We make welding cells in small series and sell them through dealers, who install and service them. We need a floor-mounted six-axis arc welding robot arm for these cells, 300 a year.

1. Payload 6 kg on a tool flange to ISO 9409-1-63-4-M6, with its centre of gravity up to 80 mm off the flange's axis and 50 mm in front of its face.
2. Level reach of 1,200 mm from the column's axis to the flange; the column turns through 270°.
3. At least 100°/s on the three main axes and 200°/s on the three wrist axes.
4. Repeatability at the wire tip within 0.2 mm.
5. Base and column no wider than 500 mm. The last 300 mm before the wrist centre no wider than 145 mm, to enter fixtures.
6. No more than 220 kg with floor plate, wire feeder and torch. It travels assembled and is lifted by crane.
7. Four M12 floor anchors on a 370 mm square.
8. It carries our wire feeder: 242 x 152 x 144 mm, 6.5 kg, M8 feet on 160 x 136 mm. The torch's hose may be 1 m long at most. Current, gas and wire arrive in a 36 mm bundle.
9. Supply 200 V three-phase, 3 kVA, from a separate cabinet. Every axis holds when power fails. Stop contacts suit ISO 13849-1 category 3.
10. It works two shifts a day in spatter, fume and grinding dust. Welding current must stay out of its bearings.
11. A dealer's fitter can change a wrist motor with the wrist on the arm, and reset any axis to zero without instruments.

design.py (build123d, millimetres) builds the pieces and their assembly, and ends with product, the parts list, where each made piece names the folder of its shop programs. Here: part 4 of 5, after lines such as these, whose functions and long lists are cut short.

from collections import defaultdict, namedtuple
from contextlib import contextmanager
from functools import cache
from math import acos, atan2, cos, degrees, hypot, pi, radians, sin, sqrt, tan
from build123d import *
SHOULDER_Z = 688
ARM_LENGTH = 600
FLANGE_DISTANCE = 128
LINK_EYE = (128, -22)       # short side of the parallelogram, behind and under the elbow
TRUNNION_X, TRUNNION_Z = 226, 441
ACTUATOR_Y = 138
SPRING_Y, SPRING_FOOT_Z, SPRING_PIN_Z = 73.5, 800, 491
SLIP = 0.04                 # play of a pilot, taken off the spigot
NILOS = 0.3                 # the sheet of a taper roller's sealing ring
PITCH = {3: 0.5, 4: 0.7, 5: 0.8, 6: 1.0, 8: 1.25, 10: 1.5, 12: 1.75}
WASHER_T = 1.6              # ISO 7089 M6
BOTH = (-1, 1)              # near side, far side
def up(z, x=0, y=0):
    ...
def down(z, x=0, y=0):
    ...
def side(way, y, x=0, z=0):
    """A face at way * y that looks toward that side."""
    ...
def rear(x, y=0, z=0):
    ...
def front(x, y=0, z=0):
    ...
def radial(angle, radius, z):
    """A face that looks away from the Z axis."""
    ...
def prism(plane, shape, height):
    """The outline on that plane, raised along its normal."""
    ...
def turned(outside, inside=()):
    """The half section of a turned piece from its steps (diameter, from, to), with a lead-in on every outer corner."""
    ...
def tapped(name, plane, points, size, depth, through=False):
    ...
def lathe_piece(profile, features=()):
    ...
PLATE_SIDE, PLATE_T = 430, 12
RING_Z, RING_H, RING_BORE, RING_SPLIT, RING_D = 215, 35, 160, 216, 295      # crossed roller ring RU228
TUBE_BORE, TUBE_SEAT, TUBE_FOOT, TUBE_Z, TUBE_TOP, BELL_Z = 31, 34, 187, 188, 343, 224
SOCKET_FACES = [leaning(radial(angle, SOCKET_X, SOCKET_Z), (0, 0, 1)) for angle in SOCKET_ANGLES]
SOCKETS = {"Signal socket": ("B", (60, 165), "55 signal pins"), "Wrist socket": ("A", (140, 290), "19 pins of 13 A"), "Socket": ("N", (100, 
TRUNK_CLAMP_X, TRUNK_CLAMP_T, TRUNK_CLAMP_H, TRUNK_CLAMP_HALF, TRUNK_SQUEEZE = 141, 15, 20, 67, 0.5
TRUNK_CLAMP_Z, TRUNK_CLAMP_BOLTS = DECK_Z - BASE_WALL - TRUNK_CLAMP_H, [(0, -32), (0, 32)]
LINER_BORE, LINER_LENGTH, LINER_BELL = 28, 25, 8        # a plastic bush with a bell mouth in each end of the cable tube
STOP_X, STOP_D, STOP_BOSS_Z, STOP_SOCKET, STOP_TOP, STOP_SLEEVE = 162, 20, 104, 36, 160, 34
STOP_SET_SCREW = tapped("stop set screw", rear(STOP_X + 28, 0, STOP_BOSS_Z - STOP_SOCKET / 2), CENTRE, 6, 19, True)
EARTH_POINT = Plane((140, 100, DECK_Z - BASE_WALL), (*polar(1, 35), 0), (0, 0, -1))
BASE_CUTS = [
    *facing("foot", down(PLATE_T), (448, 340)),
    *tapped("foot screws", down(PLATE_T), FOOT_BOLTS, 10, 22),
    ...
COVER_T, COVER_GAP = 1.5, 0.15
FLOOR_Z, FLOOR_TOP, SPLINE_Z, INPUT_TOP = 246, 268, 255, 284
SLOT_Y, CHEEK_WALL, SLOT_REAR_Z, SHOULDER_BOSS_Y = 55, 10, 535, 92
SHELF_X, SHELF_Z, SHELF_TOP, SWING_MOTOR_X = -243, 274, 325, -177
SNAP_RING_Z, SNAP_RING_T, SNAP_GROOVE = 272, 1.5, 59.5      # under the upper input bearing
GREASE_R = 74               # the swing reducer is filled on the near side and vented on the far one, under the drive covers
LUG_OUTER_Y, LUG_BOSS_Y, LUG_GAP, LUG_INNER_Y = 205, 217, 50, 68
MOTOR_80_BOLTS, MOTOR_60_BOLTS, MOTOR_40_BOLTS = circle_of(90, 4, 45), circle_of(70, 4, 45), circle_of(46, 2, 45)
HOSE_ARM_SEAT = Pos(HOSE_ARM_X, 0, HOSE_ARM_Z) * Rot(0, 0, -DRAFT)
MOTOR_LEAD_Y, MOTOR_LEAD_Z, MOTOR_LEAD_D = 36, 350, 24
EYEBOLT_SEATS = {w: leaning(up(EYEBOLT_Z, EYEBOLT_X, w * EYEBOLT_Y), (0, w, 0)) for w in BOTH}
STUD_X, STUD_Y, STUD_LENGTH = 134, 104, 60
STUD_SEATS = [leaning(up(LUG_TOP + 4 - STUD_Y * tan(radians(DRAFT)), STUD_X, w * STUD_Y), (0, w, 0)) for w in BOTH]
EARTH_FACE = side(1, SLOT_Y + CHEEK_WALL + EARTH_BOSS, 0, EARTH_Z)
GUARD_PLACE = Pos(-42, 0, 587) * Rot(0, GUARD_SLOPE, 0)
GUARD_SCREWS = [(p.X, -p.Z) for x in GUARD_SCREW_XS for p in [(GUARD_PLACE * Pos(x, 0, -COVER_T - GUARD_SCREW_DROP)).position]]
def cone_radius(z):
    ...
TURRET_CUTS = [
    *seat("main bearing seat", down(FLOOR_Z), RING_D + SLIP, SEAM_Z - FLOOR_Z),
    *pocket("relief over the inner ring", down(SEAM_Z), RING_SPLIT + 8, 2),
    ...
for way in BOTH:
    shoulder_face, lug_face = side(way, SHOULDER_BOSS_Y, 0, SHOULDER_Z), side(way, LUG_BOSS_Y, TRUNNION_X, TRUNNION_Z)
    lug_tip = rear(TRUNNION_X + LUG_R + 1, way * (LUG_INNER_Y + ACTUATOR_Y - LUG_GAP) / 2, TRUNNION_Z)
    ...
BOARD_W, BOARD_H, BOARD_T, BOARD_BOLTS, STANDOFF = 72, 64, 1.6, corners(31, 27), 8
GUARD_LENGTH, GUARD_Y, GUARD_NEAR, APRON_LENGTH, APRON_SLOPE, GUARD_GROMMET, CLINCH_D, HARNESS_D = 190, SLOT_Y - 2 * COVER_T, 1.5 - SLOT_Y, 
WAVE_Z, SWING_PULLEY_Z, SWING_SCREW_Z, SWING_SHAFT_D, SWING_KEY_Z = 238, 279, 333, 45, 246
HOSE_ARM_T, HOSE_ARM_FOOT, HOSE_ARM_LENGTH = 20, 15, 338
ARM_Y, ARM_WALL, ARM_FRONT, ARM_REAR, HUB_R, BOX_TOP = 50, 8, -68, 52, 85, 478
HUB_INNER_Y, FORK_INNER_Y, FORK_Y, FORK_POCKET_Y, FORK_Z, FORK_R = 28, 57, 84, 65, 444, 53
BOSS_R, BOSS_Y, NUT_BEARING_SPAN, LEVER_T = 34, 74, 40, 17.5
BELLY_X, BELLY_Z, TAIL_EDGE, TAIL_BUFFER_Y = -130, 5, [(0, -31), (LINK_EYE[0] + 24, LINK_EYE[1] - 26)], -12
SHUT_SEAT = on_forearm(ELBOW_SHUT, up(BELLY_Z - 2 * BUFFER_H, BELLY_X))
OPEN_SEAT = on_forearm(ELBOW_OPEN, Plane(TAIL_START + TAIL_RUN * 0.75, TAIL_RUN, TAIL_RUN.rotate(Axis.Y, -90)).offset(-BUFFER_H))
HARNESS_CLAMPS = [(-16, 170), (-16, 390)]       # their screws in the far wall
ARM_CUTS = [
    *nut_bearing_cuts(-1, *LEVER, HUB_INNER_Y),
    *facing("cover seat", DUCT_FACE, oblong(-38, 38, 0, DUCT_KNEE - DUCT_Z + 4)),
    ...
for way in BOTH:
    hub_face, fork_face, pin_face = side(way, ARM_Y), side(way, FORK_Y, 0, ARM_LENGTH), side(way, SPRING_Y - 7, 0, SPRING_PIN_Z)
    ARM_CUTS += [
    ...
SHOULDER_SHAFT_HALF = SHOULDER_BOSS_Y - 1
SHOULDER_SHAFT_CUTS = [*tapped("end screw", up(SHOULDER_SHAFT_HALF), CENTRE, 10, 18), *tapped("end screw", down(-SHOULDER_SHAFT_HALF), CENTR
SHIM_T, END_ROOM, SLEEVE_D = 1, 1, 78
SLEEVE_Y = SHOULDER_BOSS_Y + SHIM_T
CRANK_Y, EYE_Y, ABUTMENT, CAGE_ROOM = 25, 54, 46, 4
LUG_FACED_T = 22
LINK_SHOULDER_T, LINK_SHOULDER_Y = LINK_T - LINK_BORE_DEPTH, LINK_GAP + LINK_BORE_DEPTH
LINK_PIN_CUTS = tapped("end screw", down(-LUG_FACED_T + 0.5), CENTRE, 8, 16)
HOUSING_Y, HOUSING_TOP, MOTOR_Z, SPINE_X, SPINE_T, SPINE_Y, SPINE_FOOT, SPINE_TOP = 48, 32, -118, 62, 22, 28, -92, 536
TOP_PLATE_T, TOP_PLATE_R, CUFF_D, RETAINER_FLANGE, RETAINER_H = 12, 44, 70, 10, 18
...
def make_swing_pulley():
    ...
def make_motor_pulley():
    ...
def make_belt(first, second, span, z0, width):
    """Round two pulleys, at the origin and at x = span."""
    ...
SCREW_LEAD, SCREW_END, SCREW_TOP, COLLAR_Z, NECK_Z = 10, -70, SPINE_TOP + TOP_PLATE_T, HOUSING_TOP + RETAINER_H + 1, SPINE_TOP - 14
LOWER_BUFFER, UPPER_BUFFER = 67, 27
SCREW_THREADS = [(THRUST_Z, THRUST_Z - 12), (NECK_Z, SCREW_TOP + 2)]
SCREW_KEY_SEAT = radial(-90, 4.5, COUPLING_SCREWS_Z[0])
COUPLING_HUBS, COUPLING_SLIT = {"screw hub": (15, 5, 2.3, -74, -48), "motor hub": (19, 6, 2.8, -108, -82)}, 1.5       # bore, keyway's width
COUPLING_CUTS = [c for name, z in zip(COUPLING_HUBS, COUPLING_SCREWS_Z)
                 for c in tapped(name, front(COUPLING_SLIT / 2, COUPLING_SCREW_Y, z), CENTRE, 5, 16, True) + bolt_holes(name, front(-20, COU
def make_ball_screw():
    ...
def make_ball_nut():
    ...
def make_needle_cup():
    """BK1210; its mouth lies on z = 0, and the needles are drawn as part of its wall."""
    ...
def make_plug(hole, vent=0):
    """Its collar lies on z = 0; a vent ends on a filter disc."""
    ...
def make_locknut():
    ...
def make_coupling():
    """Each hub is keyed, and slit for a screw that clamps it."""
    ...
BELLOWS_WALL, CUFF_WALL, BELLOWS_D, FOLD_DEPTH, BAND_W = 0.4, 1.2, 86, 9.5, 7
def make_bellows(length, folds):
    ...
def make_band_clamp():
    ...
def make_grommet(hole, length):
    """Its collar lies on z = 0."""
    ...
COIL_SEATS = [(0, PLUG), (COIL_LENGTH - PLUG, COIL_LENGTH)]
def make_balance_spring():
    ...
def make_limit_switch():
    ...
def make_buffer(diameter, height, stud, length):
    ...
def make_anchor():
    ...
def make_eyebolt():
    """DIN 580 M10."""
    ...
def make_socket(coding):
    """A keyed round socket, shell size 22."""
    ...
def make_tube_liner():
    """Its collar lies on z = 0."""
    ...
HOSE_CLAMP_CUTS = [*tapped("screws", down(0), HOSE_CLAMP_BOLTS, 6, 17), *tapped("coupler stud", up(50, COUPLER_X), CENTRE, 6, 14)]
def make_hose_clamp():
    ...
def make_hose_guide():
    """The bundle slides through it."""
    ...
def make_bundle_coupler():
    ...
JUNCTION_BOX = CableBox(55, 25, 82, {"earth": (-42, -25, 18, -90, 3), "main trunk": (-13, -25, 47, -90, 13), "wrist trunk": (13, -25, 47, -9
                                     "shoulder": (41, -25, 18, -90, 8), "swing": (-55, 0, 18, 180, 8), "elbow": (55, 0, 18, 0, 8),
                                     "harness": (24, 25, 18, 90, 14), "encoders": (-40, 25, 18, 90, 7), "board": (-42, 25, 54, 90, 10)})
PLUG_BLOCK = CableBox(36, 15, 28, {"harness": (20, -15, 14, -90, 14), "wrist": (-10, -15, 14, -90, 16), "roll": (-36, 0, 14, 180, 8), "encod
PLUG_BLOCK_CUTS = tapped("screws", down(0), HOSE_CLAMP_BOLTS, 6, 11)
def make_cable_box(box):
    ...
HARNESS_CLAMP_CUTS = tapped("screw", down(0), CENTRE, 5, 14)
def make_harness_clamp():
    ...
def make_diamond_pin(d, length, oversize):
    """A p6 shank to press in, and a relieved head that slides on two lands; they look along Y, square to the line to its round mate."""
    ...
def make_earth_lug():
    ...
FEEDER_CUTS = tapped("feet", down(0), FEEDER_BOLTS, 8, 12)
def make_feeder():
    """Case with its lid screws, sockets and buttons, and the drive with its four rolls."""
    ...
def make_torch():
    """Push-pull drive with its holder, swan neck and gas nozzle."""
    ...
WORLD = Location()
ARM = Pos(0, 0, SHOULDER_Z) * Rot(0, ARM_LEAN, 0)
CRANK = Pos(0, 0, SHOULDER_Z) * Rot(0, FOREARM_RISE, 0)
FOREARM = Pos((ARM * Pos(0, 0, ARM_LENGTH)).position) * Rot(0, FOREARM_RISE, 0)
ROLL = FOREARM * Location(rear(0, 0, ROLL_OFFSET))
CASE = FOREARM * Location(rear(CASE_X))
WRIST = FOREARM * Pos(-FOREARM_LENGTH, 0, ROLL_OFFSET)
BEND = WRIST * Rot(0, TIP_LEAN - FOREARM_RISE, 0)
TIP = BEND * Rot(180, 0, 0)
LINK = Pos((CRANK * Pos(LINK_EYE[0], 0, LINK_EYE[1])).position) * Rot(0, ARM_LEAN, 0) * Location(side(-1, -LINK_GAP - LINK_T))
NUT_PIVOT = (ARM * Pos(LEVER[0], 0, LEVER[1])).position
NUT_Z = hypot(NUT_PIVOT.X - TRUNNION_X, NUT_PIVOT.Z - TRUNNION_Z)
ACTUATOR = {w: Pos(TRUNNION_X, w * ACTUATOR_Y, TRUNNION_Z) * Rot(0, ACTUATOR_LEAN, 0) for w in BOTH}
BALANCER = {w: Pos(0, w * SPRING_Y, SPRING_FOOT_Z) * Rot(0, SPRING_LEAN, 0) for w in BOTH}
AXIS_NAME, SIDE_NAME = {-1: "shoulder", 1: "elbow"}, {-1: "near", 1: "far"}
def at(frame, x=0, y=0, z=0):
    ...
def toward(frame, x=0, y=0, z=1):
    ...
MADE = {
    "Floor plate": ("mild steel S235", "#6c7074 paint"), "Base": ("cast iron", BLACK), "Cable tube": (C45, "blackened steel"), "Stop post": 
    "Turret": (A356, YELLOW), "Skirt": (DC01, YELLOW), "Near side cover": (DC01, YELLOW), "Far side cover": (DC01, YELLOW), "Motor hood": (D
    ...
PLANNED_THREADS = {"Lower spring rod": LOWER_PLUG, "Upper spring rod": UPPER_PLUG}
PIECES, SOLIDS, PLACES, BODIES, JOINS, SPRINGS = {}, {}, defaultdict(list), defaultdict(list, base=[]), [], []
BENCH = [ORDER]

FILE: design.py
SCREW_LENGTHS = (4, 5, 6, 8, 10, 12, 14, 16, 18, 20, 22, 25, 30, 35, 40, 45, 50, 55, 60, 65, 70, 75, 80, 85, 90)


# Every screw is set with medium thread locker, which also seals the tapped holes that run through into a greased room.
# All is greased as it goes in. The ball nuts, the swing and roll reducers and the roll gears take fresh grease through nipples; the wrist and the taper rollers are packed for life.
def threads_of(features):
    return [{"male": False, "d": c.size, "pitch": PITCH[c.size], "from": list(c.plane.origin), "to": list(c.plane.offset(-c.depth).origin)} for c in features if c.kind == "tap"]


def stud(size, length):
    return [{"male": True, "d": size, "pitch": PITCH[size], "from": [0, 0, 0], "to": [0, 0, -length]}]


def buy(name, solid, sold_as, grams=0, finish="steel", material="steel", threads=(), **more):
    SOLIDS[name] = solid
    PIECES[name] = {"bought": sold_as, **({"grams": round(grams, 1), "finish": finish, "material": material} if grams else {}), **({"threads": list(threads)} if threads else {}), **more}


def copy_of(name, body, place):
    """Adds a copy of a piece to a body and gives its name."""
    if name not in PIECES:
        folder = name.lower().replace(" ", "_")
        PIECES[name] = {"folder": folder, "material": MADE[name][0], "finish": MADE[name][1]}
        SOLIDS[name] = globals()[f"make_{folder}"]()
        if name in PLANNED_THREADS:
            start, end = PLANNED_THREADS[name]
            PIECES[name]["threads"] = [{"male": True, "d": PLUG_D, "pitch": COIL_WIRE, "from": [0, 0, start], "to": [0, 0, end]}]
    PLACES[name].append(place)
    BODIES[body].append(copy := f"{name}-{len(PLACES[name])}")
    return copy


def step(copies, way=None, travel=0, **more):
    BENCH[-1].append({"put": list(copies), **({"from": way, "travel": travel} if way else {}), **more})


def put(name, body, place, travel=0, way=None, join=None, **more):
    """One step: the copy comes along its own Z, from +Z or, with a negative travel, from -Z."""
    copy = copy_of(name, body, place)
    step([copy], way or (toward(place, z=travel) if travel else None), abs(travel), **more)
    if join:
        JOINS.append([copy, join, "press"])
    return copy


@contextmanager
def aside(name, way=None, travel=0, **more):
    """A group that is built on the bench and then put in as one."""
    BENCH.append(steps := [])
    yield
    BENCH.pop()
    BENCH[-1].append({"group": name, "steps": steps})
    step([f"@{name}"], way, travel, **more)


def screw_piece(standard, size, length):
    name = f"{dict(ISO4762='Cap', ISO7380='Button', ISO10642='Countersunk', ISO4026='Set')[standard]} screw M{size}x{length}"
    if name not in PIECES:
        buy(name, make_screw(standard, size, length), f"{standard} M{size}x{length}")
    return name


def screws(body, frame, features, name, grip, standard="ISO4762", most=2.2):
    """The longest stock screws that go through `grip` into the tapped holes of that name, by `most` diameters at most."""
    ways = defaultdict(list)
    for hole in [c for c in features if c.kind == "tap" and c.name == name]:
        room = min(hole.depth - (0 if hole.through else 1.5 * PITCH[hole.size]), most * hole.size)
        length = max(n for n in SCREW_LENGTHS if n <= grip + room + 0.01)
        place = frame * Location(hole.plane.offset(grip))
        ways[tuple(toward(place)), length].append(copy_of(screw_piece(standard, hole.size, length), body, place))
    for (way, length), copies in ways.items():
        step(copies, list(way), length + 2)


def set_screw(body, frame, hole, reach=None):
    """Its tip bears on what it holds, `reach` under the mouth of the tapped hole."""
    reach = reach or hole.depth
    length = max(n for n in SCREW_LENGTHS if n <= reach - 0.5)
    return put(screw_piece("ISO4026", hole.size, length), body, frame * Location(hole.plane.offset(length - reach)), reach + 2)


def bearing(size, place, travel, outer_body, inner_body, housing=None, shaft=None):
    """Both rings in one step; gives (inner, outer)."""
    names = [f"Bearing {size} {ring} ring" for ring in ("inner", "outer")]
    if names[0] not in PIECES:
        kind, grams = BEARINGS[size][3:]
        for name, ring, share in zip(names, make_bearing_rings(size), (0.35, 0.65)):
            buy(name, ring, f"{kind} {size}" if kind else f"BEARING {size}", grams * share)
    rings = copy_of(names[0], inner_body, place), copy_of(names[1], outer_body, place)
    step(rings, toward(place, z=travel), abs(travel))
    # Seats are k5 and H7, drawn at the nominal size; the rings push in, and shoulders, caps and snap rings hold them
    JOINS.extend([ring, host, "press"] for ring, host in zip(rings, (shaft, housing)) if host)
    return rings


def sealing_ring(size, body, place, travel):
    name = f"Sealing ring {size}"
    if name not in PIECES:
        ring = make_sealing_ring(size)
        buy(name, ring, f"Nilos sealing ring {size} AV", ring.volume * 0.00785, "zinc steel")
    return put(name, body, place, travel)


def press(host, *copies):
    JOINS.extend([copy, host, "press"] for copy in copies)


def servo(m, place, body, rotor_body, turn=0):
    """Gives (stator, rotor)."""
    names = [f"Servo {m.watts} W {part}" for part in ("stator", "rotor", "brake", "encoder")]
    if names[0] not in PIECES:
        for name, solid, share in zip(names, make_servo(m), (0.52, 0.22, 0.2, 0.06)):
            buy(name, solid, f"AC servo motor 200 V {m.watts} W 3000 rpm (5000 at most) with 24 V brake, thermal protector and absolute encoder", m.grams * share, "steel" if "rotor" in name else "#17181d paint")
    copies = [copy_of(name, rotor_body, place * Rot(0, 0, turn)) if "rotor" in name else copy_of(name, body, place) for name in names]
    step(copies)
    if m.shaft not in SHAFT_FLAT:
        put("Motor key", rotor_body, place * Rot(0, 0, turn) * Location(MOTOR_KEY_SEAT), 6)
    return copies[:2]


def list_bought_parts():
    for ring, solid, grams in zip(("inner", "outer"), make_main_bearing_rings(), (4200, 7200)):
        buy(f"Main bearing {ring} ring", solid, "sealed crossed roller bearing RU228 160 x 295 x 35", grams)
    for axis, parts, solids, sold_as, grams, threads in (
            ("Swing", ("circular spline", "flexspline", "wave generator"), make_swing_reducer(), "strain wave reducer set size 40, 80:1", (720, 330, 650), ((), (), ())),
            ("Roll", ("circular spline", "flexspline", "wave generator"), make_roll_reducer(), "strain wave reducer set size 17, 50:1", (55, 35, 60), ((), (), ROLL_WAVE_SCREW)),
            ("Bend", ("fixed spline", "dynamic spline", "flexspline", "wave generator"), make_bend_reducer(), "pancake strain wave reducer set size 20, 80:1", (75, 78, 10, 135), (FIXED_SPLINE_CUTS, DYNAMIC_SPLINE_CUTS, (), ())),
            ("Twist", ("reducer case", "reducer output", "wave generator"), make_twist_reducer(), "sealed strain wave reducer unit size 17, 100:1, with crossed roller bearing", (460, 140, 80), ((), OUTPUT_CUTS, ()))):
        for part, solid, mass, holes in zip(parts, solids, grams, threads):
            buy(f"{axis} {part}", solid, sold_as, mass, threads=threads_of(holes))
    buy("Swing seal", make_lip_seal(50, 58, 4), "radial lip seal 50 x 58 x 4 NBR", 4, "black rubber", "rubber NBR")
    buy("Roll seal", make_lip_seal(85, 100, 8), "radial lip seal 85 x 100 x 8 NBR", 28, "black rubber", "rubber NBR")
    buy("Screw seal", make_lip_seal(28, 40, SCREW_SEAL_W), f"radial lip seal 28 x 40 x {SCREW_SEAL_W} NBR", 7, "black rubber", "rubber NBR")
    buy("Motor seal", make_lip_seal(SERVO_200.shaft, MOTOR_SEAL_D, MOTOR_SEAL_W), f"radial lip seal {SERVO_200.shaft} x {MOTOR_SEAL_D} x {MOTOR_SEAL_W} NBR", 2, "black rubber", "rubber NBR")
    buy("Inner sealing ring", make_inner_sealing_ring(), "Nilos sealing ring 32008 JV", 8, "zinc steel")
    buy("Needle cup", make_needle_cup(), "drawn cup needle roller bearing BK1210, closed end", 5.2)
    buy("Key hole plug", make_plug(KEY_HOLE_D), f"push-in blanking plug {KEY_HOLE_D}", 0.7, "black rubber", "rubber NBR")
    buy("Breather", make_plug(BREATHER_D, 12), f"push-in breather plug {BREATHER_D} with filter disc", 1.5, "black rubber", "rubber NBR")
    buy("Gear spring", bought_piece([tube(GEAR_SPRING_D, 3, 0, GEAR_SPRING_FITTED)]), f"flat-wire die spring, heavy load, outside {GEAR_SPRING_D}, free length {GEAR_SPRING_FREE}, 38 N/mm", 1.5, material="spring steel")
    buy("Snap ring", make_snap_ring(), "snap ring SB58 for a bore", 4, material="spring steel", flexible=True)
    buy("Swing key", make_key(6, 4, 12), "parallel key DIN 6885-3 6 x 4 x 12", 2)
    buy("Wrist key", make_key(3, 3, 8), "parallel key DIN 6885 3 x 3 x 8", 0.5)
    buy("Tip key", make_key(2, 2, 8), "parallel key DIN 6885 2 x 2 x 8", 0.2)
    buy("Motor key", make_key(6, 6, 20), "parallel key DIN 6885 6 x 6 x 20", 5)
    buy("Screw key", make_key(5, 5, 18), "parallel key DIN 6885 5 x 5 x 18", 3)
    for name, d, length in (("Dowel", 6, 16), ("Torch dowel", 4, 16), ("Wrist dowel", 3, 8)):
        buy(name, lathe_piece(turned([(d, 0, length)])), f"ISO2338 {d}x{length}")
    for name, d, length, oversize in (("Diamond pin", 6, 16, 0.02), ("Wrist diamond pin", 3, 8, 0.012)):
        pin = make_diamond_pin(d, length, oversize)
        buy(name, pin, f"diamond locating pin {d} x {length}, hardened and ground, shank p6", pin.volume * 0.00785)
    for name, bore, length in (("Lower eye bush", 12, EYE_T), ("Upper eye bush", 16, EYE_T), ("Guide bush", 12, GUIDE_BUSH)):
        bush = make_bush(bore, length)
        buy(name, bush, f"PTFE-lined bronze bush ISO 3547 {bore} x {bore + 2 * BUSH_WALL} x {length}", bush.volume * 0.008, "bronze", "phosphor bronze")
    buy("Flush nipple", make_flush_nipple(), "flush grease nipple DIN 3405 A M6", 1.8, "zinc steel", threads=stud(6, 5))
    buy("Grease nipple", make_nipple(), "grease nipple DIN 71412 A M6", 2.5, "zinc steel", threads=stud(6, 5.5))
    buy("Mitre gear", make_mitre_gear(), "hardened mitre gear, module 1.25, 20 teeth, bore 8", 24, threads=threads_of(MITRE_CUTS))
    buy("Wrist pulley", make_wrist_pulley(), "timing pulley T5, 20 teeth, bore 8 with keyway", 22, "aluminium", "aluminium")
    buy("Pulley washer", bought_piece([tube(12, 3.2, 0, 1)]), "wide washer 3.2 x 12 x 1", 0.8, "zinc steel")
    buy("Swing pulley", make_swing_pulley(), "timing pulley T5, 36 teeth, bore 45", 160, "aluminium", "aluminium", threads_of(SWING_PULLEY_CUTS))
    buy("Motor pulley", make_motor_pulley(), "timing pulley T5, 24 teeth, bore 19 with keyway", 50, "aluminium", "aluminium", threads_of(MOTOR_PULLEY_CUTS))
    buy("Wrist belt", make_belt(WRIST_PULLEY_TEETH, WRIST_PULLEY_TEETH, CROSS_X, FLANGE_Y + 2.5, 9), "timing belt T5 490 x 9", 11, "black rubber", "rubber")
    buy("Swing belt", make_belt(SWING_PULLEY_TEETH, MOTOR_PULLEY_TEETH, -SWING_MOTOR_X, SWING_BELT_Z, 20), "timing belt T5 505 x 20", 24, "black rubber", "rubber")
    ball_screw = "ground ball screw 25 x 10 with preloaded flanged nut"
    buy("Ball screw", make_ball_screw(), ball_screw, 2150, threads=[{"male": True, "d": 20, "pitch": 1, "from": [0, 0, z0], "to": [0, 0, z1]} for z0, z1 in SCREW_THREADS])
    buy("Ball nut", make_ball_nut(), ball_screw, 560)
    buy("Locknut", make_locknut(), "self-locking bearing locknut KMK4 M20x1", 30, threads=[{"male": False, "d": 20, "pitch": 1, "from": [0, 0, 0], "to": [0, 0, -9]}])
    buy("Coupling", make_coupling(), "servo shaft coupling 15 to 19 with keyed clamp hubs, 17 N m", 150, "aluminium", "aluminium", threads_of(COUPLING_CUTS))
    for name, length, folds, grams in (("Lower", NUT_Z - CARRIER_HALF - HOUSING_TOP - RETAINER_FLANGE, 30, 75), ("Upper", SPINE_TOP - NUT_Z - CARRIER_HALF, 24, 75)):
        buy(f"{name} bellows", make_bellows(length, folds), f"bellows boot of CR-coated fabric {CUFF_D} x {BELLOWS_D}, {folds} folds", grams, "#6d6e73 rubber", "rubber CR")
    for name, length in (("Lower", LOWER_BUFFER), ("Upper", UPPER_BUFFER)):
        buy(f"{name} screw buffer", bought_piece([tube(40, 24.5, 0, length)]), f"polyurethane rubber buffer ring 40 x 24.5 x {length}, 95 Shore A", 0.95 * length, "black rubber", "rubber")
    buy("Lower buffer washer", bought_piece([tube(44, 25, 0, 4)]), "ISO7089 M24")
    buy("Upper buffer washer", bought_piece([tube(37, 21, 0, 3)]), "ISO7089 M20")
    buy("Band clamp", make_band_clamp(), f"stepless band clamp 72 x {BAND_W}", 8, "stainless steel", "stainless steel 304", flexible=True)
    buy("Turret grommet", make_grommet(MOTOR_LEAD_D, 18), "push-in cable grommet 24", 5, "black rubber", "rubber CR")
    buy("Bracket grommet", make_grommet(HARNESS_D, 8), "push-in cable grommet 30", 4, "black rubber", "rubber CR")
    buy("Washer", bought_piece([tube(12, 6.4, 0, WASHER_T)]), "ISO7089 M6")
    buy("Small washer", bought_piece([tube(10, 5.3, 0, 1)]), "ISO7089 M5")
    buy("Balance spring", make_balance_spring(), f"extension spring {COIL_WIRE} x {COIL_D} x {COIL_FREE}, 12.7 N/mm, initial tension 300 N, {COIL_TURNS} active turns, "
        "oil-tempered wire EN 10270-2 VDSiCr 1760 MPa, plain ends for screw plugs", 825, "#77787c paint", "spring steel",
        [{"male": False, "d": PLUG_D, "pitch": COIL_WIRE, "from": [0, 0, z0], "to": [0, 0, z1]} for z0, z1 in COIL_SEATS])
    buy("Limit switch", make_limit_switch(), "sealed roller limit switch with two positive-opening NC contacts, 24 V 1 A", 15, "black plastic", "PBT-GF30")
    buy("Swing buffer", bought_piece([tube(30, 17.5, 0, STOP_SLEEVE)]), f"rubber buffer sleeve 30 x 17.5 x {STOP_SLEEVE}", 19, "black rubber", "rubber")
    buy("Arm buffer", make_buffer(30, 7, 6, 8), "rubber buffer 30 x 7 with M6 stud", 15, "black rubber", "rubber", stud(6, 8))
    buy("Anchor", make_anchor(), "floor anchor bolt M12", 35, "zinc steel")
    buy("Eyebolt", make_eyebolt(), "eyebolt DIN 580 M10", 110, "zinc steel", threads=stud(10, 17))
    for name, (letter, coding, insert) in SOCKETS.items():
        buy(name, make_socket(coding), f"keyed round panel socket, shell size 22, key coding {letter}, 250 V, {insert}", 70, "#4b4f3c paint", "aluminium")
    buy("Tube liner", make_tube_liner(), f"push-in conduit bush with bell mouth {TUBE_BORE} x {LINER_BORE}", 11, "black plastic", "PA6")
    buy("Standoff", bought_piece([tube(4.2, 0, 0, STANDOFF)], [tube(3, 0, 0, STANDOFF)]), f"STANDOFF M3x{STANDOFF}")
    buy("Hose clamp", make_hose_clamp(), "hose clamp block 36", 190, "#ee8058 plastic", "PP", threads_of(HOSE_CLAMP_CUTS))
    buy("Bundle coupler", make_bundle_coupler(), "sleeve holder with M6 stud", 110, "#44484c plastic", "PA6", stud(6, 12))
    buy("Hose guide", make_hose_guide(), "hose guide block 40 with flared ends", 165, "#ee8058 plastic", "PP", threads_of(HOSE_CLAMP_CUTS))
    for name, box, grams in (("Junction box", JUNCTION_BOX, 520), ("Plug block", PLUG_BLOCK, 150)):
        sold_as = f"junction box {2 * box.x} x {2 * box.y} x {box.height} with keyed plugs and cord grips, 250 V 13 A a pin"
        buy(name, make_cable_box(box), sold_as, grams, "#33353c paint", "aluminium", threads_of(PLUG_BLOCK_CUTS))
    buy("Harness clamp", make_harness_clamp(), "cable clamp block 14", 9, "black plastic", "PA6", threads_of(HARNESS_CLAMP_CUTS))
    buy("Earth lug", make_earth_lug(), "ring cable lug M6 for 2.5 mm2", 2, "copper", "copper")
    buy("Toothed washer", bought_piece([tube(11, 6.4, 0, 0.7)]), "toothed lock washer DIN 6798 A M6", 0.4, "zinc steel")
    buy("Clinch nut", bought_piece([tube(8.7, 5, 0, 2), tube(CLINCH_D, 5, -0.9, 0)]), "CLINCH M5")
    buy("Stud", lathe_piece(turned([(10, -STUD_LENGTH, 0)])), f"ROD M10x{STUD_LENGTH}")
    buy("Stud nut", bought_piece([prism(Plane.XY, hexagon(16), 8.4)], [tube(10, 0, 0, 8.4)]), "ISO4032 M10")
    buy("Wire feeder", make_feeder(), "robot wire feeder 42 V 170 W, four rolls", 6500, "#2c2e33 paint", "aluminium", threads_of(FEEDER_CUTS))
    for name, solid, grams, finish, material in zip(("Torch body", "Torch neck", "Gas nozzle"), make_torch(), (1500, 350, 90), ("#666b76 plastic", "steel", "copper"), ("PA6-GF30", "steel", "copper")):
        buy(name, solid, "push-pull robot welding torch 400 A with holder", grams, finish, material)


def earth(body, place, features):
    """The washer's teeth bite bare metal under the lug."""
    put("Toothed washer", body, place, 70)
    put("Earth lug", body, place * EARTH_LUG, path=[[v * 20 for v in toward(place)], [v * 20 for v in toward(place, 0, -1, 0)], [v * 80 for v in toward(place)]])
    screws(body, WORLD, features, "earth screw", 1.7)

def build_pedestal():
    """Base, swing drive and turret."""
    base = put("Base", "base", WORLD)
    cable_tube = put("Cable tube", "base", WORLD, 36, join=base)
    post = put("Stop post", "base", Pos(STOP_X, 0, 0), STOP_SOCKET + 4)
    set_screw("base", WORLD, STOP_SET_SCREW[0], STOP_SET_SCREW[0].plane.origin.X - STOP_X - (STOP_D - SLIP) / 2)
    put("Swing buffer", "base", Pos(STOP_X, 0, STOP_TOP), 38, join=post)
    earth("base", Location(EARTH_POINT), BASE_CUTS)
    for name, face in zip(SOCKETS, SOCKET_FACES):
        put(name, "base", Location(face), 30)
    screws("base", WORLD, BASE_CUTS, "socket screws", 3, "ISO7380")
    screws("base", WORLD, BASE_CUTS, "rim screws", 0, "ISO7380")
    step([copy_of("Main bearing inner ring", "base", Pos(0, 0, RING_Z)), copy_of("Main bearing outer ring", "turret", Pos(0, 0, RING_Z))], [0, 0, 1], 140)
    screws("base", WORLD, BASE_CUTS, "bearing screws", RING_H - 11)
    put("Swing flexspline", "base", WORLD, 150)
    screws("base", WORLD, BASE_CUTS, "cup screws", 11)
    with aside("turret", [0, 0, 1], 190):
        turret = put("Turret", "turret", WORLD)
        ring = bearing("6809", Pos(0, 0, SNAP_RING_Z), -40, "turret", "swing input", turret)[0]
        JOINS.append([put("Snap ring", "turret", Pos(0, 0, SNAP_RING_Z), -20), turret, "snap"])
        put("Swing seal", "turret", Pos(0, 0, SPLINE_Z + 1), -20, join=turret)
        with aside("swing input", [0, 0, -1], 110):
            shaft = put("Swing shaft", "swing input", WORLD)
            bearing("6807", Pos(0, 0, BELL_Z), -12, "swing input", "base", shaft, cable_tube)
            put("Swing key", "swing input", Location(rear(SWING_SHAFT_D / 2 - 2.5, 0, SWING_KEY_Z)), 6)
            put("Swing wave generator", "swing input", WORLD, 110, join=shaft)
            put("Seal sleeve", "swing input", WORLD, 90, join=shaft)
        press(shaft, ring)
        put("Swing circular spline", "turret", WORLD, -35)
        screws("turret", WORLD, TURRET_CUTS, "circular spline screws", SPLINE_Z - WAVE_Z)
        put("Swing pulley", "swing input", WORLD, 70)
        set_screw("swing input", WORLD, SWING_PULLEY_CUTS[0])
    screws("turret", WORLD, TURRET_CUTS, "main bearing screws", RING_H - 11)
    for end in (up(TUBE_TOP), down(TUBE_FOOT)):
        put("Tube liner", "base", Location(end), LINER_LENGTH + 5, join=cable_tube)
    for half in (rear(TRUNK_CLAMP_X, 0, TRUNK_CLAMP_Z), front(TRUNK_CLAMP_X + TRUNK_CLAMP_T, 0, TRUNK_CLAMP_Z)):
        put("Trunk clamp", "base", Location(half), 60, [0, 0, -1])
    step([copy_of("Washer", "base", Location(c.plane.offset(2 * TRUNK_CLAMP_H))) for c in BASE_CUTS if c.name == "trunk clamp screws"], [0, 0, -1], 15)
    screws("base", WORLD, BASE_CUTS, "trunk clamp screws", 2 * TRUNK_CLAMP_H + WASHER_T)
    put("Floor plate", "base", WORLD, -20)
    screws("base", WORLD, BASE_CUTS, "foot screws", PLATE_T, "ISO10642")


def equip_turret():
    put("Grease nipple", "turret", Pos(0, -GREASE_R, FLOOR_TOP), path=[[0, 0, 46], [0, -150, 0]])
    put(screw_piece("ISO7380", 6, 10), "turret", Pos(0, GREASE_R, FLOOR_TOP), path=[[0, 0, 46], [0, 150, 0]])
    motor = Location(down(SHELF_TOP, SWING_MOTOR_X))
    with aside("swing motor", [0, 0, 1], 50):
        drive = servo(SERVO_750, motor, "turret", "swing rotor")
        put("Motor pulley", "swing rotor", motor, 25)
        set_screw("swing rotor", motor, MOTOR_PULLEY_CUTS[0])
    step([copy_of("Small washer", "turret", Pos(SWING_MOTOR_X + x, y, SHELF_TOP + SERVO_750.flange)) for x, y in MOTOR_80_BOLTS], [0, 0, 1], 10)
    screws("turret", WORLD, TURRET_CUTS, "motor screws", SERVO_750.flange + 1)
    put("Junction box", "turret", TURRET_BOX, path=[[0, -10, 0], [0, 0, 330]])
    screws("turret", TURRET_BOX, PLUG_BLOCK_CUTS, "screws", CHEEK_WALL + 1)
    earth("turret", Location(EARTH_FACE), TURRET_CUTS)
    put("Swing belt", "turret", Rot(0, 0, 180), in_place="wound")
    with aside("slot guard", [0, 0, 1], 250):
        guard = put("Slot guard", "turret", GUARD_PLACE)
        for x, drop in GUARD_SCREWS:
            put("Clinch nut", "turret", Location(side(-1, COVER_T - SLOT_Y, x, -drop)), 5, join=guard)
        put("Bracket grommet", "turret", GUARD_PLACE * Pos(*GUARD_GROMMET, COVER_T), 12, join=guard)
    screws("turret", WORLD, tapped("guard screws", side(1, SLOT_Y), GUARD_SCREWS, 5, 6, True), "guard screws", CHEEK_WALL)
    for way in BOTH:
        put("Spring clevis", "turret", CLEVIS_PLACES[way], 30, [0, 0, 1])
        put("Eyebolt", "turret", Location(EYEBOLT_SEATS[way]) * Rot(0, 0, 45), 20)
    screws("turret", WORLD, TURRET_CUTS, "clevis screws", CLEVIS_FOOT, "ISO10642")
    screws("turret", WORLD, TURRET_CUTS, "plug screws", 0, "ISO7380")
    for way in BOTH:
        put("Turret grommet", "turret", Location(rear(cone_radius(MOTOR_LEAD_Z), way * MOTOR_LEAD_Y, MOTOR_LEAD_Z)), 22, join="Turret-1")
    put("Hose arm", "turret", HOSE_ARM_SEAT * Location(side(-1, 0)), 30, toward(HOSE_ARM_SEAT, 1, 0, 0))
    screws("turret", WORLD, TURRET_CUTS, "hose arm screws", HOSE_ARM_FOOT)
    return drive


def build_actuator(way):
    """Gives its motor; it goes onto its lever along the nut's pin."""
    name, frame = AXIS_NAME[way], ACTUATOR[way]
    body, screw, nut, gimbal = (f"{name} {part}" for part in ("actuator", "screw", "nut", "gimbal"))
    carrier_place = frame * Pos(0, 0, NUT_Z) * Rot(0, 0, 90 + 90 * way)
    with aside(body, [0, way, 0], 60):
        housing = put("Screw housing", body, frame)
        for w in BOTH:
            bearing("6004", frame * Location(side(w, HOUSING_Y - 12)), 15, body, "turret", housing)
        with aside(screw, toward(frame), 120):
            spindle = put("Ball screw", screw, frame)
            bearing("7204", frame * Pos(0, 0, THRUST_Z), -110, body, screw, housing, spindle)
            put("Locknut", screw, frame * Pos(0, 0, THRUST_Z), -80)
            put("Screw key", screw, frame * Location(SCREW_KEY_SEAT), 6)
        coupling = put("Coupling", screw, frame, -80)
        with aside(f"{name} motor", toward(frame, z=-1), 45):
            drive = servo(SERVO_750, frame * Pos(0, 0, MOTOR_Z), body, screw, -90)
        screws(body, frame, SCREW_HOUSING_CUTS, "motor screws", SERVO_750.flange)
        for hub, shaft in zip(COUPLING_HUBS, (spindle, drive[1])):
            screws(screw, frame, COUPLING_CUTS, hub, 5 + COUPLING_SLIT / 2)
            JOINS.append([coupling, shaft, "clamp"])
        for face in KEY_HOLE_SEATS:
            put("Key hole plug", body, frame * Location(face), 30, join=housing)
        with aside(f"{name} retainer", toward(frame), 550):
            foot = put("Retainer", body, frame * Pos(0, 0, HOUSING_TOP))
            put("Screw seal", body, frame * Pos(0, 0, HOUSING_TOP + SCREW_SEAL_Z), -14, join=foot)
        screws(body, frame, SCREW_HOUSING_CUTS, "retainer screws", RETAINER_H - 6)
        put("Lower buffer washer", screw, frame * Pos(0, 0, COLLAR_Z), 520)
        put("Lower screw buffer", screw, frame * Pos(0, 0, COLLAR_Z + 4), 520, join=spindle)
        lower = put("Lower bellows", body, frame * Pos(0, 0, HOUSING_TOP + RETAINER_FLANGE), 540)
        with aside(nut, toward(frame), 450):
            carrier = put("Nut carrier", gimbal, carrier_place)
            pin_place, cradle_place = carrier_place * Location(side(1, CARRIER_FLAT)), carrier_place * Pos(0, 0, -CRADLE_HALF)
            put("Nut pin", gimbal, pin_place, 30, join=carrier)
            with aside(f"{name} cradle", toward(frame, z=-1), 80):
                cradle = put("Nut cradle", nut, cradle_place)
                for angle in (0, 180):
                    put("Needle cup", nut, carrier_place * Location(radial(angle, CRADLE_X, 0)), 12, join=cradle)
                put("Ball nut", nut, carrier_place, -80)
                screws(nut, cradle_place, CRADLE_CUTS, "nut screws", 12)
            for angle in (0, 180):
                put("Gimbal pin", gimbal, carrier_place * Location(radial(angle, 0, 0)), 35, join=carrier)
            put("Flush nipple", nut, cradle_place * Location(NUT_GREASE[0].plane), 35)
            put("Breather", gimbal, carrier_place * Location(BREATHER_SEAT), 12, join=carrier)
            sealing_ring("32005", gimbal, pin_place * Location(down(NUT_PIN_COLLAR + NILOS)), -45)
        put("Upper screw buffer", screw, frame * Pos(0, 0, NECK_Z - UPPER_BUFFER), 70, join=spindle)
        put("Upper buffer washer", screw, frame * Pos(0, 0, NECK_Z), 42)
        put("Locknut", screw, frame * Location(down(NECK_Z + 3)), -40)
        upper = put("Upper bellows", body, frame * Pos(0, 0, NUT_Z + CARRIER_HALF), 380)
        top = frame * Pos(0, 0, SPINE_TOP)
        for dowel, (y, z) in zip(("Diamond pin", "Dowel"), SPINE_DOWELS):
            put(dowel, body, frame * Location(rear(SPINE_X - 8, y, z)) * Rot(0, 0, 90), 12, join=housing)
        with aside(f"{name} spine", toward(frame, 1, 0, 0), 20):
            put("Spine", body, frame)
            for z in SWITCH_ZS:
                put("Limit switch", body, frame * Location(front(SPINE_X + SPINE_RECESS, 0, z)), 15)
            screws(body, frame, SPINE_CUTS, "switch screws", 10)
        screws(body, frame, SCREW_HOUSING_CUTS, "spine screws", SPINE_T - 9)
        with aside(f"{name} head", toward(frame), 50):
            plate = put("Top plate", body, top)
            cap = put("Top cap", body, top * Pos(0, 0, TOP_PLATE_T), -42, join=plate)
            bearing("6003", top * Pos(0, 0, TOP_PLATE_T + 2), -35, body, screw, cap, spindle)
        for boot, neck, z in ((lower, foot, HOUSING_TOP + RETAINER_FLANGE + CARRIER_NECK / 2), (upper, cap, SPINE_TOP - CARRIER_NECK / 2)):
            JOINS.extend([[put("Band clamp", body, frame * Pos(0, 0, z), in_place="wound"), boot, "clamp"], [boot, neck, "crimp"]])
        for w in BOTH:
            put("Band clamp", gimbal, frame * Pos(0, 0, NUT_Z + w * (CARRIER_HALF + CARRIER_NECK / 2)), in_place="wound")
    sealing_ring("32005", gimbal, pin_place * Pos(0, 0, NUT_PIN_END - NILOS), 62)
    put("Pin washer", gimbal, pin_place * Pos(0, 0, NUT_PIN_END), 62)
    screws(gimbal, pin_place, NUT_PIN_CUTS, "end screw", 5.5, "ISO10642")
    SPRINGS.append({"copy": lower, "from": [body, at(frame, z=HOUSING_TOP + RETAINER_FLANGE)], "to": [gimbal, at(frame, z=NUT_Z - CARRIER_HALF)]})
    SPRINGS.append({"copy": upper, "from": [body, at(frame, z=SPINE_TOP)], "to": [gimbal, at(frame, z=NUT_Z + CARRIER_HALF)]})
    return drive


def lever_with_actuator(way, lever, body):
    pivot = Pos(NUT_PIVOT)
    for y, travel in ((BOSS_Y - 15, 18), (BOSS_Y - NUT_BEARING_SPAN, -78)):
        bearing("32005", pivot * Location(side(way, y)), travel, body, f"{AXIS_NAME[way]} gimbal", lever)
    return build_actuator(way)


def pin_link(frame, body, ring):
    """The pin goes through the link's bearing and the lug, and is drawn tight from behind."""
    place = frame * LINK_SEAT
    press(put("Link pin", body, place, 50), ring)
    put("Pin washer", body, frame * Location(side(-1, LUG_FACED_T, *LINK_EYE)), 10)
    screws(body, place, LINK_PIN_CUTS, "end screw", 6, "ISO10642")


def build_arm():
    """Lower arm, springs, crank, link and both actuators go into the turret as one."""
    drives, rings = {}, []
    with aside("arm", toward(ACTUATOR[1], 1, 0, 0), 420):
        arm = put("Lower arm", "lower arm", ARM)
        for face in (SHUT_SEAT, OPEN_SEAT):
            put("Arm buffer", "lower arm", ARM * Location(face), 12)
        for x, z in HARNESS_CLAMPS:
            clamp = ARM * Location(side(-1, ARM_WALL + 0.5 - ARM_Y, x, z))
            put("Harness clamp", "lower arm", clamp, path=[[0, -31, 0], [110 * v for v in toward(ARM, -1, 0, 0)]])
            screws("lower arm", clamp, HARNESS_CLAMP_CUTS, "screw", ARM_WALL, "ISO7380", 2.5)
        for way in BOTH:
            foot, head, frame = f"{SIDE_NAME[way]} spring foot", f"{SIDE_NAME[way]} spring head", BALANCER[way]
            with aside(f"{SIDE_NAME[way]} spring", [0, way, 0], 40):
                rod = put("Lower spring rod", foot, frame)
                put("Lower eye bush", foot, frame * Location(side(1, -EYE_T / 2)), 15, join=rod)
                coil = put("Balance spring", foot, frame * Pos(0, 0, COIL_START), 210)
                with aside(head, toward(frame), 140):
                    rod = put("Upper spring rod", head, frame * Pos(0, 0, SPRING_SPAN))
                    put("Upper eye bush", head, frame * Location(side(1, -EYE_T / 2, 0, SPRING_SPAN)), 15, join=rod)
                    put("Guide bush", head, frame * Pos(0, 0, SPRING_SPAN + UPPER_ROD_END), -30, join=rod)
            SPRINGS.append({"copy": coil, "from": [foot, at(frame, z=COIL_START)], "to": [head, at(frame, z=SPRING_SPAN - COIL_END)]})
            put("Spring pin", "lower arm", ARM * Location(side(way, SPRING_Y - 7, 0, SPRING_PIN_Z)), 25)
        screws("lower arm", ARM, ARM_CUTS, "spring pin screw", EYE_T + 14, "ISO7380")
        drives["shoulder"] = lever_with_actuator(-1, arm, "lower arm")
        with aside("crank", toward(ARM, 1, 0, -0.9), 380):
            crank = put("Crank", "crank", CRANK)
            put("Crank spacer", "turret", CRANK * Location(side(1, 0)), 35)
            rings += [bearing("32008", CRANK * Location(side(w, CRANK_Y - 19)), 22, "crank", "turret", crank)[0] for w in BOTH]
            for w in BOTH:
                sealing_ring("32008", "turret", CRANK * Location(side(w, CRANK_Y)), 5)
            put("Link spacer", "crank", CRANK * LINK_SEAT, 10)
            with aside("link", [0, 1, 0], 20):
                link = put("Rear link", "rear link", LINK)
                eyes = [bearing("6205", LINK * Pos(0, y, LINK_SHOULDER_T), 15, "rear link", body, link)[0] for y, body in ((0, "crank"), (ARM_LENGTH, "forearm"))]
            pin_link(CRANK, "crank", eyes[0])
            drives["elbow"] = lever_with_actuator(1, crank, "crank")
        for way in BOTH:
            put("Inner sealing ring", "lower arm", ARM * Location(side(way, ARM_Y - 19)), 26)
            put("Shoulder spacer", "turret", ARM * Location(side(way, CRANK_Y)), 30)
            rings.append(bearing("32008", ARM * Location(side(way, ARM_Y - 19)), 22, "lower arm", "turret", arm)[0])
            sealing_ring("32008", "turret", ARM * Location(side(way, ARM_Y)), 5)
    press(put("Shoulder shaft", "turret", Location(side(-1, 0, 0, SHOULDER_Z)), 190), *rings)
    for way in BOTH:
        put("Sleeve shim", "turret", Location(side(way, SHOULDER_BOSS_Y, 0, SHOULDER_Z)), 50)
        put("Shoulder sleeve", "turret", Location(side(way, SLEEVE_Y, 0, SHOULDER_Z)), 50)
        put("Trunnion cap", "turret", Location(side(way, LUG_BOSS_Y, TRUNNION_X, TRUNNION_Z)), 50)
        put("Trunnion pin", "turret", Location(side(way, ACTUATOR_Y - HOUSING_Y, TRUNNION_X, TRUNNION_Z)), -36)
        put("Clevis pin", "turret", Location(side(way, SPRING_Y + CLEVIS_Y, 0, SPRING_FOOT_Z)), 38)
        set_screw("turret", CLEVIS_PLACES[way], CLEVIS_SET_SCREW[0], 17 - (12 - SLIP) / 2)
    for hole in [c for c in TURRET_CUTS if c.name == "trunnion set screw"]:
        set_screw("turret", WORLD, hole, hole.plane.origin.X - TRUNNION_X - (25 - SLIP) / 2)
    screws("turret", Location(side(-1, 0, 0, SHOULDER_Z)), SHOULDER_SHAFT_CUTS, "end screw", SLEEVE_Y + 8 - SHOULDER_SHAFT_HALF)
    screws("turret", WORLD, TURRET_CUTS, "sleeve screws", 8 + SHIM_T)
    screws("turret", WORLD, TURRET_CUTS, "trunnion screws", 5, "ISO10642")
    for way in BOTH:
        body, frame = f"{AXIS_NAME[way]} actuator", ACTUATOR[way]
        step([copy_of("Washer", body, frame * Pos(x, y, SPINE_TOP + HEAD_GRIP)) for x, y in SPINE_END_BOLTS], toward(frame), 12)
        screws(body, frame, SPINE_CUTS, "top plate screws", HEAD_GRIP + WASHER_T)
    for face in STUD_SEATS:     # for the brace that holds the arm in transport
        put("Stud", "turret", Location(face.offset(STUD_LENGTH - 13)), 15)
        put("Stud nut", "turret", Location(face), STUD_LENGTH - 10)
    return drives, eyes[1]


def geared_shaft(shaft, housing, body, shaft_body, place, spun, seats, gear_shift=0):
    """A housing with two 698 bearings, its shaft, and a mitre gear on the shaft's inner end.
    The outer bearing is pressed on the shaft first, so that an anvil backs each inner ring as the shaft enters it."""
    case = put(housing, body, place)
    inner = bearing("698", place * Pos(0, 0, seats[0]), -10, body, shaft_body, case)[0]
    with aside(f"{shaft_body} spindle", toward(place), 90):
        spindle = put(shaft, shaft_body, spun)
        bearing("698", place * Pos(0, 0, seats[1]), 55, body, shaft_body, case, spindle)
    press(spindle, inner)
    gear = put("Mitre gear", shaft_body, spun * Pos(0, 0, gear_shift), -16)
    set_screw(shaft_body, spun * Pos(0, 0, gear_shift), MITRE_CUTS[0], 5.5)
    return gear

def build_wrist():
    """The wrist base with both motors, the wrist body and the tip; gives drives and the gears and pulleys that mesh."""
    drives, mesh, half_tooth = {}, {}, 180 / MITRE_TEETH
    gearbox = WRIST * Pos(CROSS_X, 0, -GEARBOX_Z)
    wrist_base = put("Wrist base", "wrist base", WRIST)

    def fit_motor(name, m, face, turn, **way):
        motor = gearbox * Location(face) * Rot(180, 0, 0) * Rot(0, 0, 90)
        gear = gearbox * Location(face.offset(-GEARBOX_X)) * Rot(0, 0, turn)
        with aside(f"{name} motor", **way):
            drives[name] = servo(m, motor, "wrist base", f"{name} rotor", turn - 90)
            mesh[f"{name} rotor"] = put("Mitre gear", f"{name} rotor", gear, -16)
            set_screw(f"{name} rotor", gear, MITRE_CUTS[0], 5.5)
        screws("wrist base", gearbox, tapped("motor screws", face, MOTOR_40_BOLTS, 4, 9), "motor screws", m.flange)

    with aside("wrist gearbox", toward(WRIST, 1, 0, 0), 570):
        put("Wrist gearbox", "wrist base", gearbox)
        fit_motor("twist", SERVO_50, GEARBOX_FACES[1], 0, way=toward(WRIST, -1, 0, 0), travel=30)
        put("Gearbox lid", "wrist base", gearbox * Pos(0, 0, 2 * GEARBOX_Z), 10)
        screws("wrist base", gearbox, GEARBOX_CUTS, "lid screws", HATCH_T, "ISO7380")
    spun = {}
    for way in BOTH:
        name, place = f"{('bend', 'twist')[way > 0]} cross shaft", WRIST * Location(side(way, 0, CROSS_X))
        spun[name] = place * Rot(0, 0, half_tooth)
        with aside(name, [0, way, 0], 55):
            mesh[name] = geared_shaft("Cross shaft", "Cartridge", "wrist base", name, place, spun[name], (MITRE_BACK + APEX_Y, FLANGE_Y - 6), APEX_Y)
    screws("wrist base", WRIST, WRIST_BASE_CUTS, "cartridge screws", CARTRIDGE_T, "ISO7380")
    jack = next(c for c in WRIST_BASE_CUTS if c.name == "gearbox jack screw")
    set_screw("wrist base", WRIST, jack, jack.plane.origin.Z - GEARBOX_Z)
    fit_motor("bend", SERVO_100, GEARBOX_FACES[0], 180, path=[[100 * v for v in toward(WRIST, *heading)] for heading in ((1, 0, 0), (0, 0, -1))])
    drum, near, far = BEND * Location(side(-1, -BODY_Y)), Location(side(-1, 0)), Location(side(1, 0))
    with aside("wrist body", toward(WRIST, -0.3, 0, -1), 130):
        body = put("Wrist body", "wrist body", drum)
        inner = bearing("698", BEND * near * Pos(0, 0, 15.5), 15, "wrist body", "bend input", body)[0]
        bearing("6816", BEND * near * Pos(0, 0, BODY_Y - 10), 12, "wrist body", "wrist base", body)
        for dowel, (x, y) in zip(("Wrist dowel", "Wrist diamond pin"), SPLINE_20_DOWELS):
            put(dowel, "wrist body", BEND * near * Pos(x, y, BODY_Y - 10), 12, join=body)
        put("Thrust washer", "wrist body", BEND * near * Pos(0, 0, BODY_Y - 6 - THRUST_WASHER_T), 10)
        put("Bend dynamic spline", "wrist body", BEND * near, 10)
        screws("wrist body", BEND * near, DYNAMIC_SPLINE_CUTS, "screws", 2 * BODY_Y - 6 - 9.5)
        with aside("tip housing", toward(TIP), 45):
            mesh["twist input"] = geared_shaft("Tip shaft", "Tip housing", "wrist body", "twist input", TIP, TIP_SPUN, (MITRE_BACK, TIP_FLOOR - 6))
            put("Tip key", "twist input", TIP_SPUN * Location(rear(SHAFT_D / 2 - 1.2, 0, UNIT_T + 2)), 4)
        screws("wrist body", drum, WRIST_BODY_CUTS, "neck screws", TIP_FLOOR - NECK_T)
        put("Twist wave generator", "twist input", TIP_SPUN, 45, join="Tip shaft-1")
        step([copy_of("Twist reducer case", "wrist body", TIP), copy_of("Twist reducer output", "flange", TIP)], toward(TIP), 35)
        screws("wrist body", TIP, TIP_HOUSING_CUTS, "unit screws", 10)
        with aside("tool flange", toward(TIP), 10):
            flange = put("Tool flange", "flange", TIP)
            put("Wrist diamond pin", "flange", TIP * Rot(0, 0, OUTPUT_PIN_ANGLE) * Location(down(TIP_END + 4, OUTPUT_PIN_R)), 8, join=flange)
            put("Dowel", "flange", TIP * Pos(*TOOL_DOWEL[0], FLANGE_DISTANCE - 6), 10, join=flange)
        screws("flange", TIP, OUTPUT_CUTS, "output screws", RECESS_Z - 5 - TIP_END)
    put("Bend flexspline", "wrist body", BEND * near, 45)
    spun["bend input"], spun["twist shaft"] = WRIST * near, BEND * far * Rot(0, 0, 90 + half_tooth)
    with aside("bend carrier", [0, -1, 0], 50):
        carrier = put("Bend carrier", "wrist base", WRIST * near)
        outer = bearing("698", WRIST * near * Pos(0, 0, 36), -26, "wrist base", "bend input", carrier)[0]
        put("Thrust washer", "wrist base", WRIST * near * Pos(0, 0, 34), -20)
        put("Bend fixed spline", "wrist base", WRIST * near, -18)
        screws("wrist base", WRIST * near, FIXED_SPLINE_CUTS, "screws", FLANGE_Y - 34 - 4.5)
        with aside("bend input", [0, 1, 0], 45):
            shaft = put("Bend shaft", "bend input", WRIST * near)
            put("Wrist key", "bend input", WRIST * near * Location(rear(5 - 1.8, 0, 28)), 4)
            put("Bend wave generator", "bend input", WRIST * near, -22, join=shaft)
    press(shaft, inner, outer)
    screws("wrist base", WRIST, WRIST_BASE_CUTS, "carrier screws", FLANGE_Y - SEAT_Y)
    with aside("bend trunnion", [0, 1, 0], 55):
        mesh["twist shaft"] = geared_shaft("Twist shaft", "Bend trunnion", "wrist body", "twist shaft", BEND * far, spun["twist shaft"], (MITRE_BACK, FLANGE_Y - 6))
    screws("wrist body", drum, WRIST_BODY_CUTS, "trunnion screws", FLANGE_Y - BODY_Y - 5)
    bearing("6810", WRIST * far * Pos(0, 0, 31), 32, "wrist base", "wrist body", wrist_base, "Bend trunnion-1")
    put("Bend shim", "wrist base", WRIST * far * Pos(0, 0, SEAT_Y), 25)
    put("Clamp ring", "wrist base", WRIST * far, 25)
    screws("wrist base", WRIST, WRIST_BASE_CUTS, "clamp ring screws", FLANGE_Y - SEAT_Y)
    put("Pulley spacer", "bend input", spun["bend input"], 20)
    for name, place in spun.items():
        put("Tip key", name, place * Location(rear(SHAFT_D / 2 - 1.2, 0, PULLEY_KEY_Z)), 4)
        mesh[f"{name} pulley"] = put("Wrist pulley", name, place, 18)
        put("Pulley washer", name, place * Pos(0, 0, SHAFT_END), 8)
        holes, end = (BEND_SHAFT_CUTS, BEND_SHAFT_END) if name == "bend input" else (PULLEY_SEAT, SHAFT_END)
        screws(name, place, holes, "end screw", SHAFT_END + 1 - end, "ISO7380", 2.4)
    for way in BOTH:
        put("Wrist belt", "wrist base", WRIST * Location(side(way, 0)), in_place="wound")
        put("Belt cover", "wrist base", WRIST * Location(side(way, RIM_Y)), 10)
    screws("wrist base", WRIST, WRIST_BASE_CUTS, "cover screws", BELT_COVER_T, "ISO7380")
    saddle = WRIST * Location(rear(SADDLE_X - 6, -APEX_Y))
    with aside("lower hatch", toward(WRIST, z=-1), 45):
        put("Lower hatch", "wrist base", WRIST * Location(down(LOWER_HATCH_Z)))
        put("Motor saddle", "wrist base", saddle, 10, toward(WRIST))
        screws("wrist base", saddle, SADDLE_CUTS, "screws", HATCH_T, "ISO7380")
    screws("wrist base", WRIST, WRIST_BASE_CUTS, "lower hatch screws", HATCH_T, "ISO7380")
    put("Upper hatch", "wrist base", WRIST * Location(up(UPPER_HATCH_Z)), 10)
    screws("wrist base", WRIST, WRIST_BASE_CUTS, "upper hatch screws", HATCH_T, "ISO7380")
    put("Roll tube", "wrist base", ROLL, 10)
    screws("wrist base", WRIST, WRIST_BASE_CUTS, "tube screws", NOSE_X - 1 - TUBE_FLANGE_X - 5.5)
    return drives, mesh


def build_forearm(link_ring):
    drive_axis = CASE * Pos(0, DRIVE_Z, 0)
    with aside("forearm", toward(ARM), 130):
        housing = put("Forearm housing", "forearm", FOREARM)
        put("Arm buffer", "forearm", FOREARM * Location(down(BELLY_Z, BELLY_X)), 12)
        screws("forearm", FOREARM, FOREARM_CUTS, "plug", 0, "ISO7380", 1.5)
        rings = [bearing("6816", ROLL * Pos(0, 0, NOSE_X + 11), -25, "forearm", "wrist base", housing)[0], bearing("6910", ROLL * Pos(0, 0, REAR_BEARING_X), 45, "forearm", "wrist base", housing)[0]]
        put("Roll seal", "forearm", ROLL * Pos(0, 0, NOSE_X + 1), -12, join=housing)
        with aside("wrist", toward(FOREARM, -1, 0, 0), 200):
            drives, mesh = build_wrist()
        press("Roll tube-1", *rings)
        put("Roll shim", "wrist base", ROLL * Pos(0, 0, REAR_BEARING_X + BEARINGS["6910"][2]), 30)
        put("Roll gear", "wrist base", ROLL * Rot(0, 0, LEAF_TURN), 30)
        for angle in GEAR_SPRING_ANGLES:
            place = ROLL * Rot(0, 0, angle) * Location(side(1, -GEAR_SPRING_FITTED / 2, GEAR_SPRING_R, LEAF_X))
            SPRINGS.append({"copy": put("Gear spring", "wrist base", place, 30, toward(ROLL)), "from": ["wrist base", at(place, z=GEAR_SPRING_FITTED)], "to": ["gear leaf", at(place)]})
        put("Gear leaf", "gear leaf", ROLL * Rot(0, 0, -LEAF_TURN), 30)
        put("Leaf keeper", "wrist base", ROLL * Pos(0, 0, LEAF_KEEPER_X), 30)
        screws("wrist base", ROLL, ROLL_TUBE_CUTS, "gear screws", LEAF_KEEPER_X + LEAF_KEEPER_T - GEAR_X)
        put("Grease nipple", "forearm", FOREARM * Location(MESH_GREASE[0].plane), 10)
        for dowel, (y, z) in zip(("Dowel", "Diamond pin"), CASE_DOWELS):
            put(dowel, "forearm", FOREARM * Location(rear(CASE_X - 8, y, z)), 12, join=housing)
        with aside("gear case", toward(CASE), 30):
            case = put("Gear case", "forearm", CASE)
            rings = [bearing("6906", drive_axis * Pos(0, 0, 17), -30, "forearm", "roll pinion", case)[0]]
            put("Pinion spacer", "forearm", drive_axis * Pos(0, 0, 11), -20)
            rings.append(bearing("6906", drive_axis * Pos(0, 0, 2), -30, "forearm", "roll pinion", case)[0])
            put("Bearing keeper", "forearm", drive_axis, -10)
            screws("forearm", CASE, GEAR_CASE_CUTS, "keeper screws", KEEPER_T, "ISO10642")
            pinion = drive_axis * Pos(0, 0, -CASE_X)
            press(put("Roll pinion", "roll pinion", pinion, -36), *rings)
            put("Roll flexspline", "roll pinion", drive_axis, 55)
            screws("roll pinion", pinion, ROLL_PINION_CUTS, "cup screws", 6)
            put("Roll circular spline", "forearm", drive_axis, 30)
            screws("forearm", CASE, GEAR_CASE_CUTS, "circular spline screws", 6.5)
            put("Grease nipple", "forearm", CASE * Location(ROLL_GREASE[0].plane), 10)
            screws("forearm", CASE, GEAR_CASE_CUTS, "relief plug", 0, "ISO7380")
        screws("forearm", FOREARM, FOREARM_CUTS, "case screws", CASE_LENGTH - 28)
        put("Hose bracket", "forearm", CASE * Pos(0, 0, CASE_LENGTH), 80)
        screws("forearm", CASE, GEAR_CASE_CUTS, "bracket screws", BRACKET_T)
        put("Bracket grommet", "forearm", CASE * Pos(HARNESS_Y, HARNESS_Z, CASE_LENGTH + BRACKET_T), 12, join="Hose bracket-1")
        with aside("roll motor", toward(CASE), 30):
            drives["roll"] = servo(SERVO_200, drive_axis * Pos(0, 0, CASE_LENGTH + 6) * Rot(180, 0, 0), "forearm", "roll rotor")
            with aside("motor plate", toward(CASE, z=-1), 35):
                plate = put("Motor plate", "forearm", drive_axis * Pos(0, 0, CASE_LENGTH))
                put("Motor seal", "forearm", drive_axis * Location(down(CASE_LENGTH + MOTOR_SEAL_Z)), -10, join=plate)
            put("Roll wave generator", "roll rotor", drive_axis, -22)
            set_screw("roll rotor", drive_axis, ROLL_WAVE_SCREW[0])
        screws("forearm", CASE, GEAR_CASE_CUTS, "motor screws", 6 + SERVO_200.flange)
        put("Platform post", "forearm", FOREARM * Pos(POST_X, 0, POST_Z), 10)
        put("Platform", "forearm", FOREARM * Pos(0, 0, PLATFORM_Z), 10)
        screws("forearm", FOREARM, FOREARM_CUTS, "post screws", POST_H + PLATFORM_T, "ISO10642")
        screws("forearm", FOREARM, FOREARM_CUTS, "platform screws", PLATFORM_T, "ISO10642")
        put("Wire feeder", "forearm", FEEDER, 10)
        screws("forearm", FEEDER, FEEDER_CUTS, "feet", PLATFORM_T)
    shaft = put("Elbow shaft", "forearm", FOREARM * Location(side(-1, 0)), 165)
    for hole in [c for c in FOREARM_CUTS if c.name == "shaft set screws"]:
        set_screw("forearm", FOREARM, hole)
    for way in BOTH:
        put("Elbow spacer", "forearm", FOREARM * Location(side(way, EYE_Y)), 35)
        sealing_ring("32006", "forearm", FOREARM * Location(side(-way, -EYE_Y - 5)), -30)
        bearing("32006", FOREARM * Location(side(way, EYE_Y + 5)), 30, "lower arm", "forearm", "Lower arm-1", shaft)
        put("Elbow cap", "lower arm", ARM * Location(side(way, FORK_Y, 0, ARM_LENGTH)), 12)
    screws("lower arm", ARM, ARM_CUTS, "cap screws", 4, "ISO10642")
    put("Link spacer", "forearm", FOREARM * LINK_SEAT, 60, toward(FOREARM, 1, 0, 0))
    pin_link(FOREARM, "forearm", link_ring)
    put("Hose clamp", "forearm", UPPER_CLAMP_PLACE, 60, toward(FOREARM))
    screws("forearm", UPPER_CLAMP_PLACE, HOSE_CLAMP_CUTS, "screws", BRACKET_T, most=2.5)
    put("Plug block", "forearm", FOREARM_BLOCK, 60, toward(FOREARM))
    screws("forearm", FOREARM_BLOCK, PLUG_BLOCK_CUTS, "screws", BRACKET_T)
    return drives, mesh


def fit_torch():
    with aside("insulator", toward(TIP), 15):
        insulator = put("Insulator", "flange", TIP)
        put("Torch dowel", "flange", TIP * Pos(*MOUNT_DOWEL[0], INSULATOR_END - 9), 12, join=insulator)
    step([copy_of("Washer", "flange", TIP * Pos(x, y, INSULATOR_END - WASHER_SINK)) for x, y in TOOL_BOLTS], toward(TIP), 12)
    screws("flange", TIP, TOOL_FLANGE_CUTS, "tool screws", INSULATOR_END - FLANGE_DISTANCE - WASHER_SINK + WASHER_T)
    put("Torch mount", "flange", TIP, 10)
    screws("flange", TIP, INSULATOR_CUTS, "mount screws", 7, most=2.5)
    arm = TIP * Location(side(-1, -TORCH_ARM_T / 2))

    def dowels(points):
        for x, t in points:
            put("Torch dowel", "flange", TIP * Location(side(1, TORCH_ARM_T / 2 - 8, x, t)), 28, join="Torch arm-1")

    with aside("torch arm", toward(TIP), 30):
        put("Torch arm", "flange", arm)
        dowels(TORCH_DOWELS)
    dowels(TORCH_ARM_DOWEL)
    screws("flange", arm, TORCH_ARM_CUTS, "mount screws", 27 - 8 - TORCH_ARM_T / 2)
    step([copy_of(name, "flange", TIP) for name in ("Torch body", "Torch neck", "Gas nozzle")], toward(TIP, 0, 1, 0), 50)
    screws("flange", arm, TORCH_ARM_CUTS, "torch screws", 9)
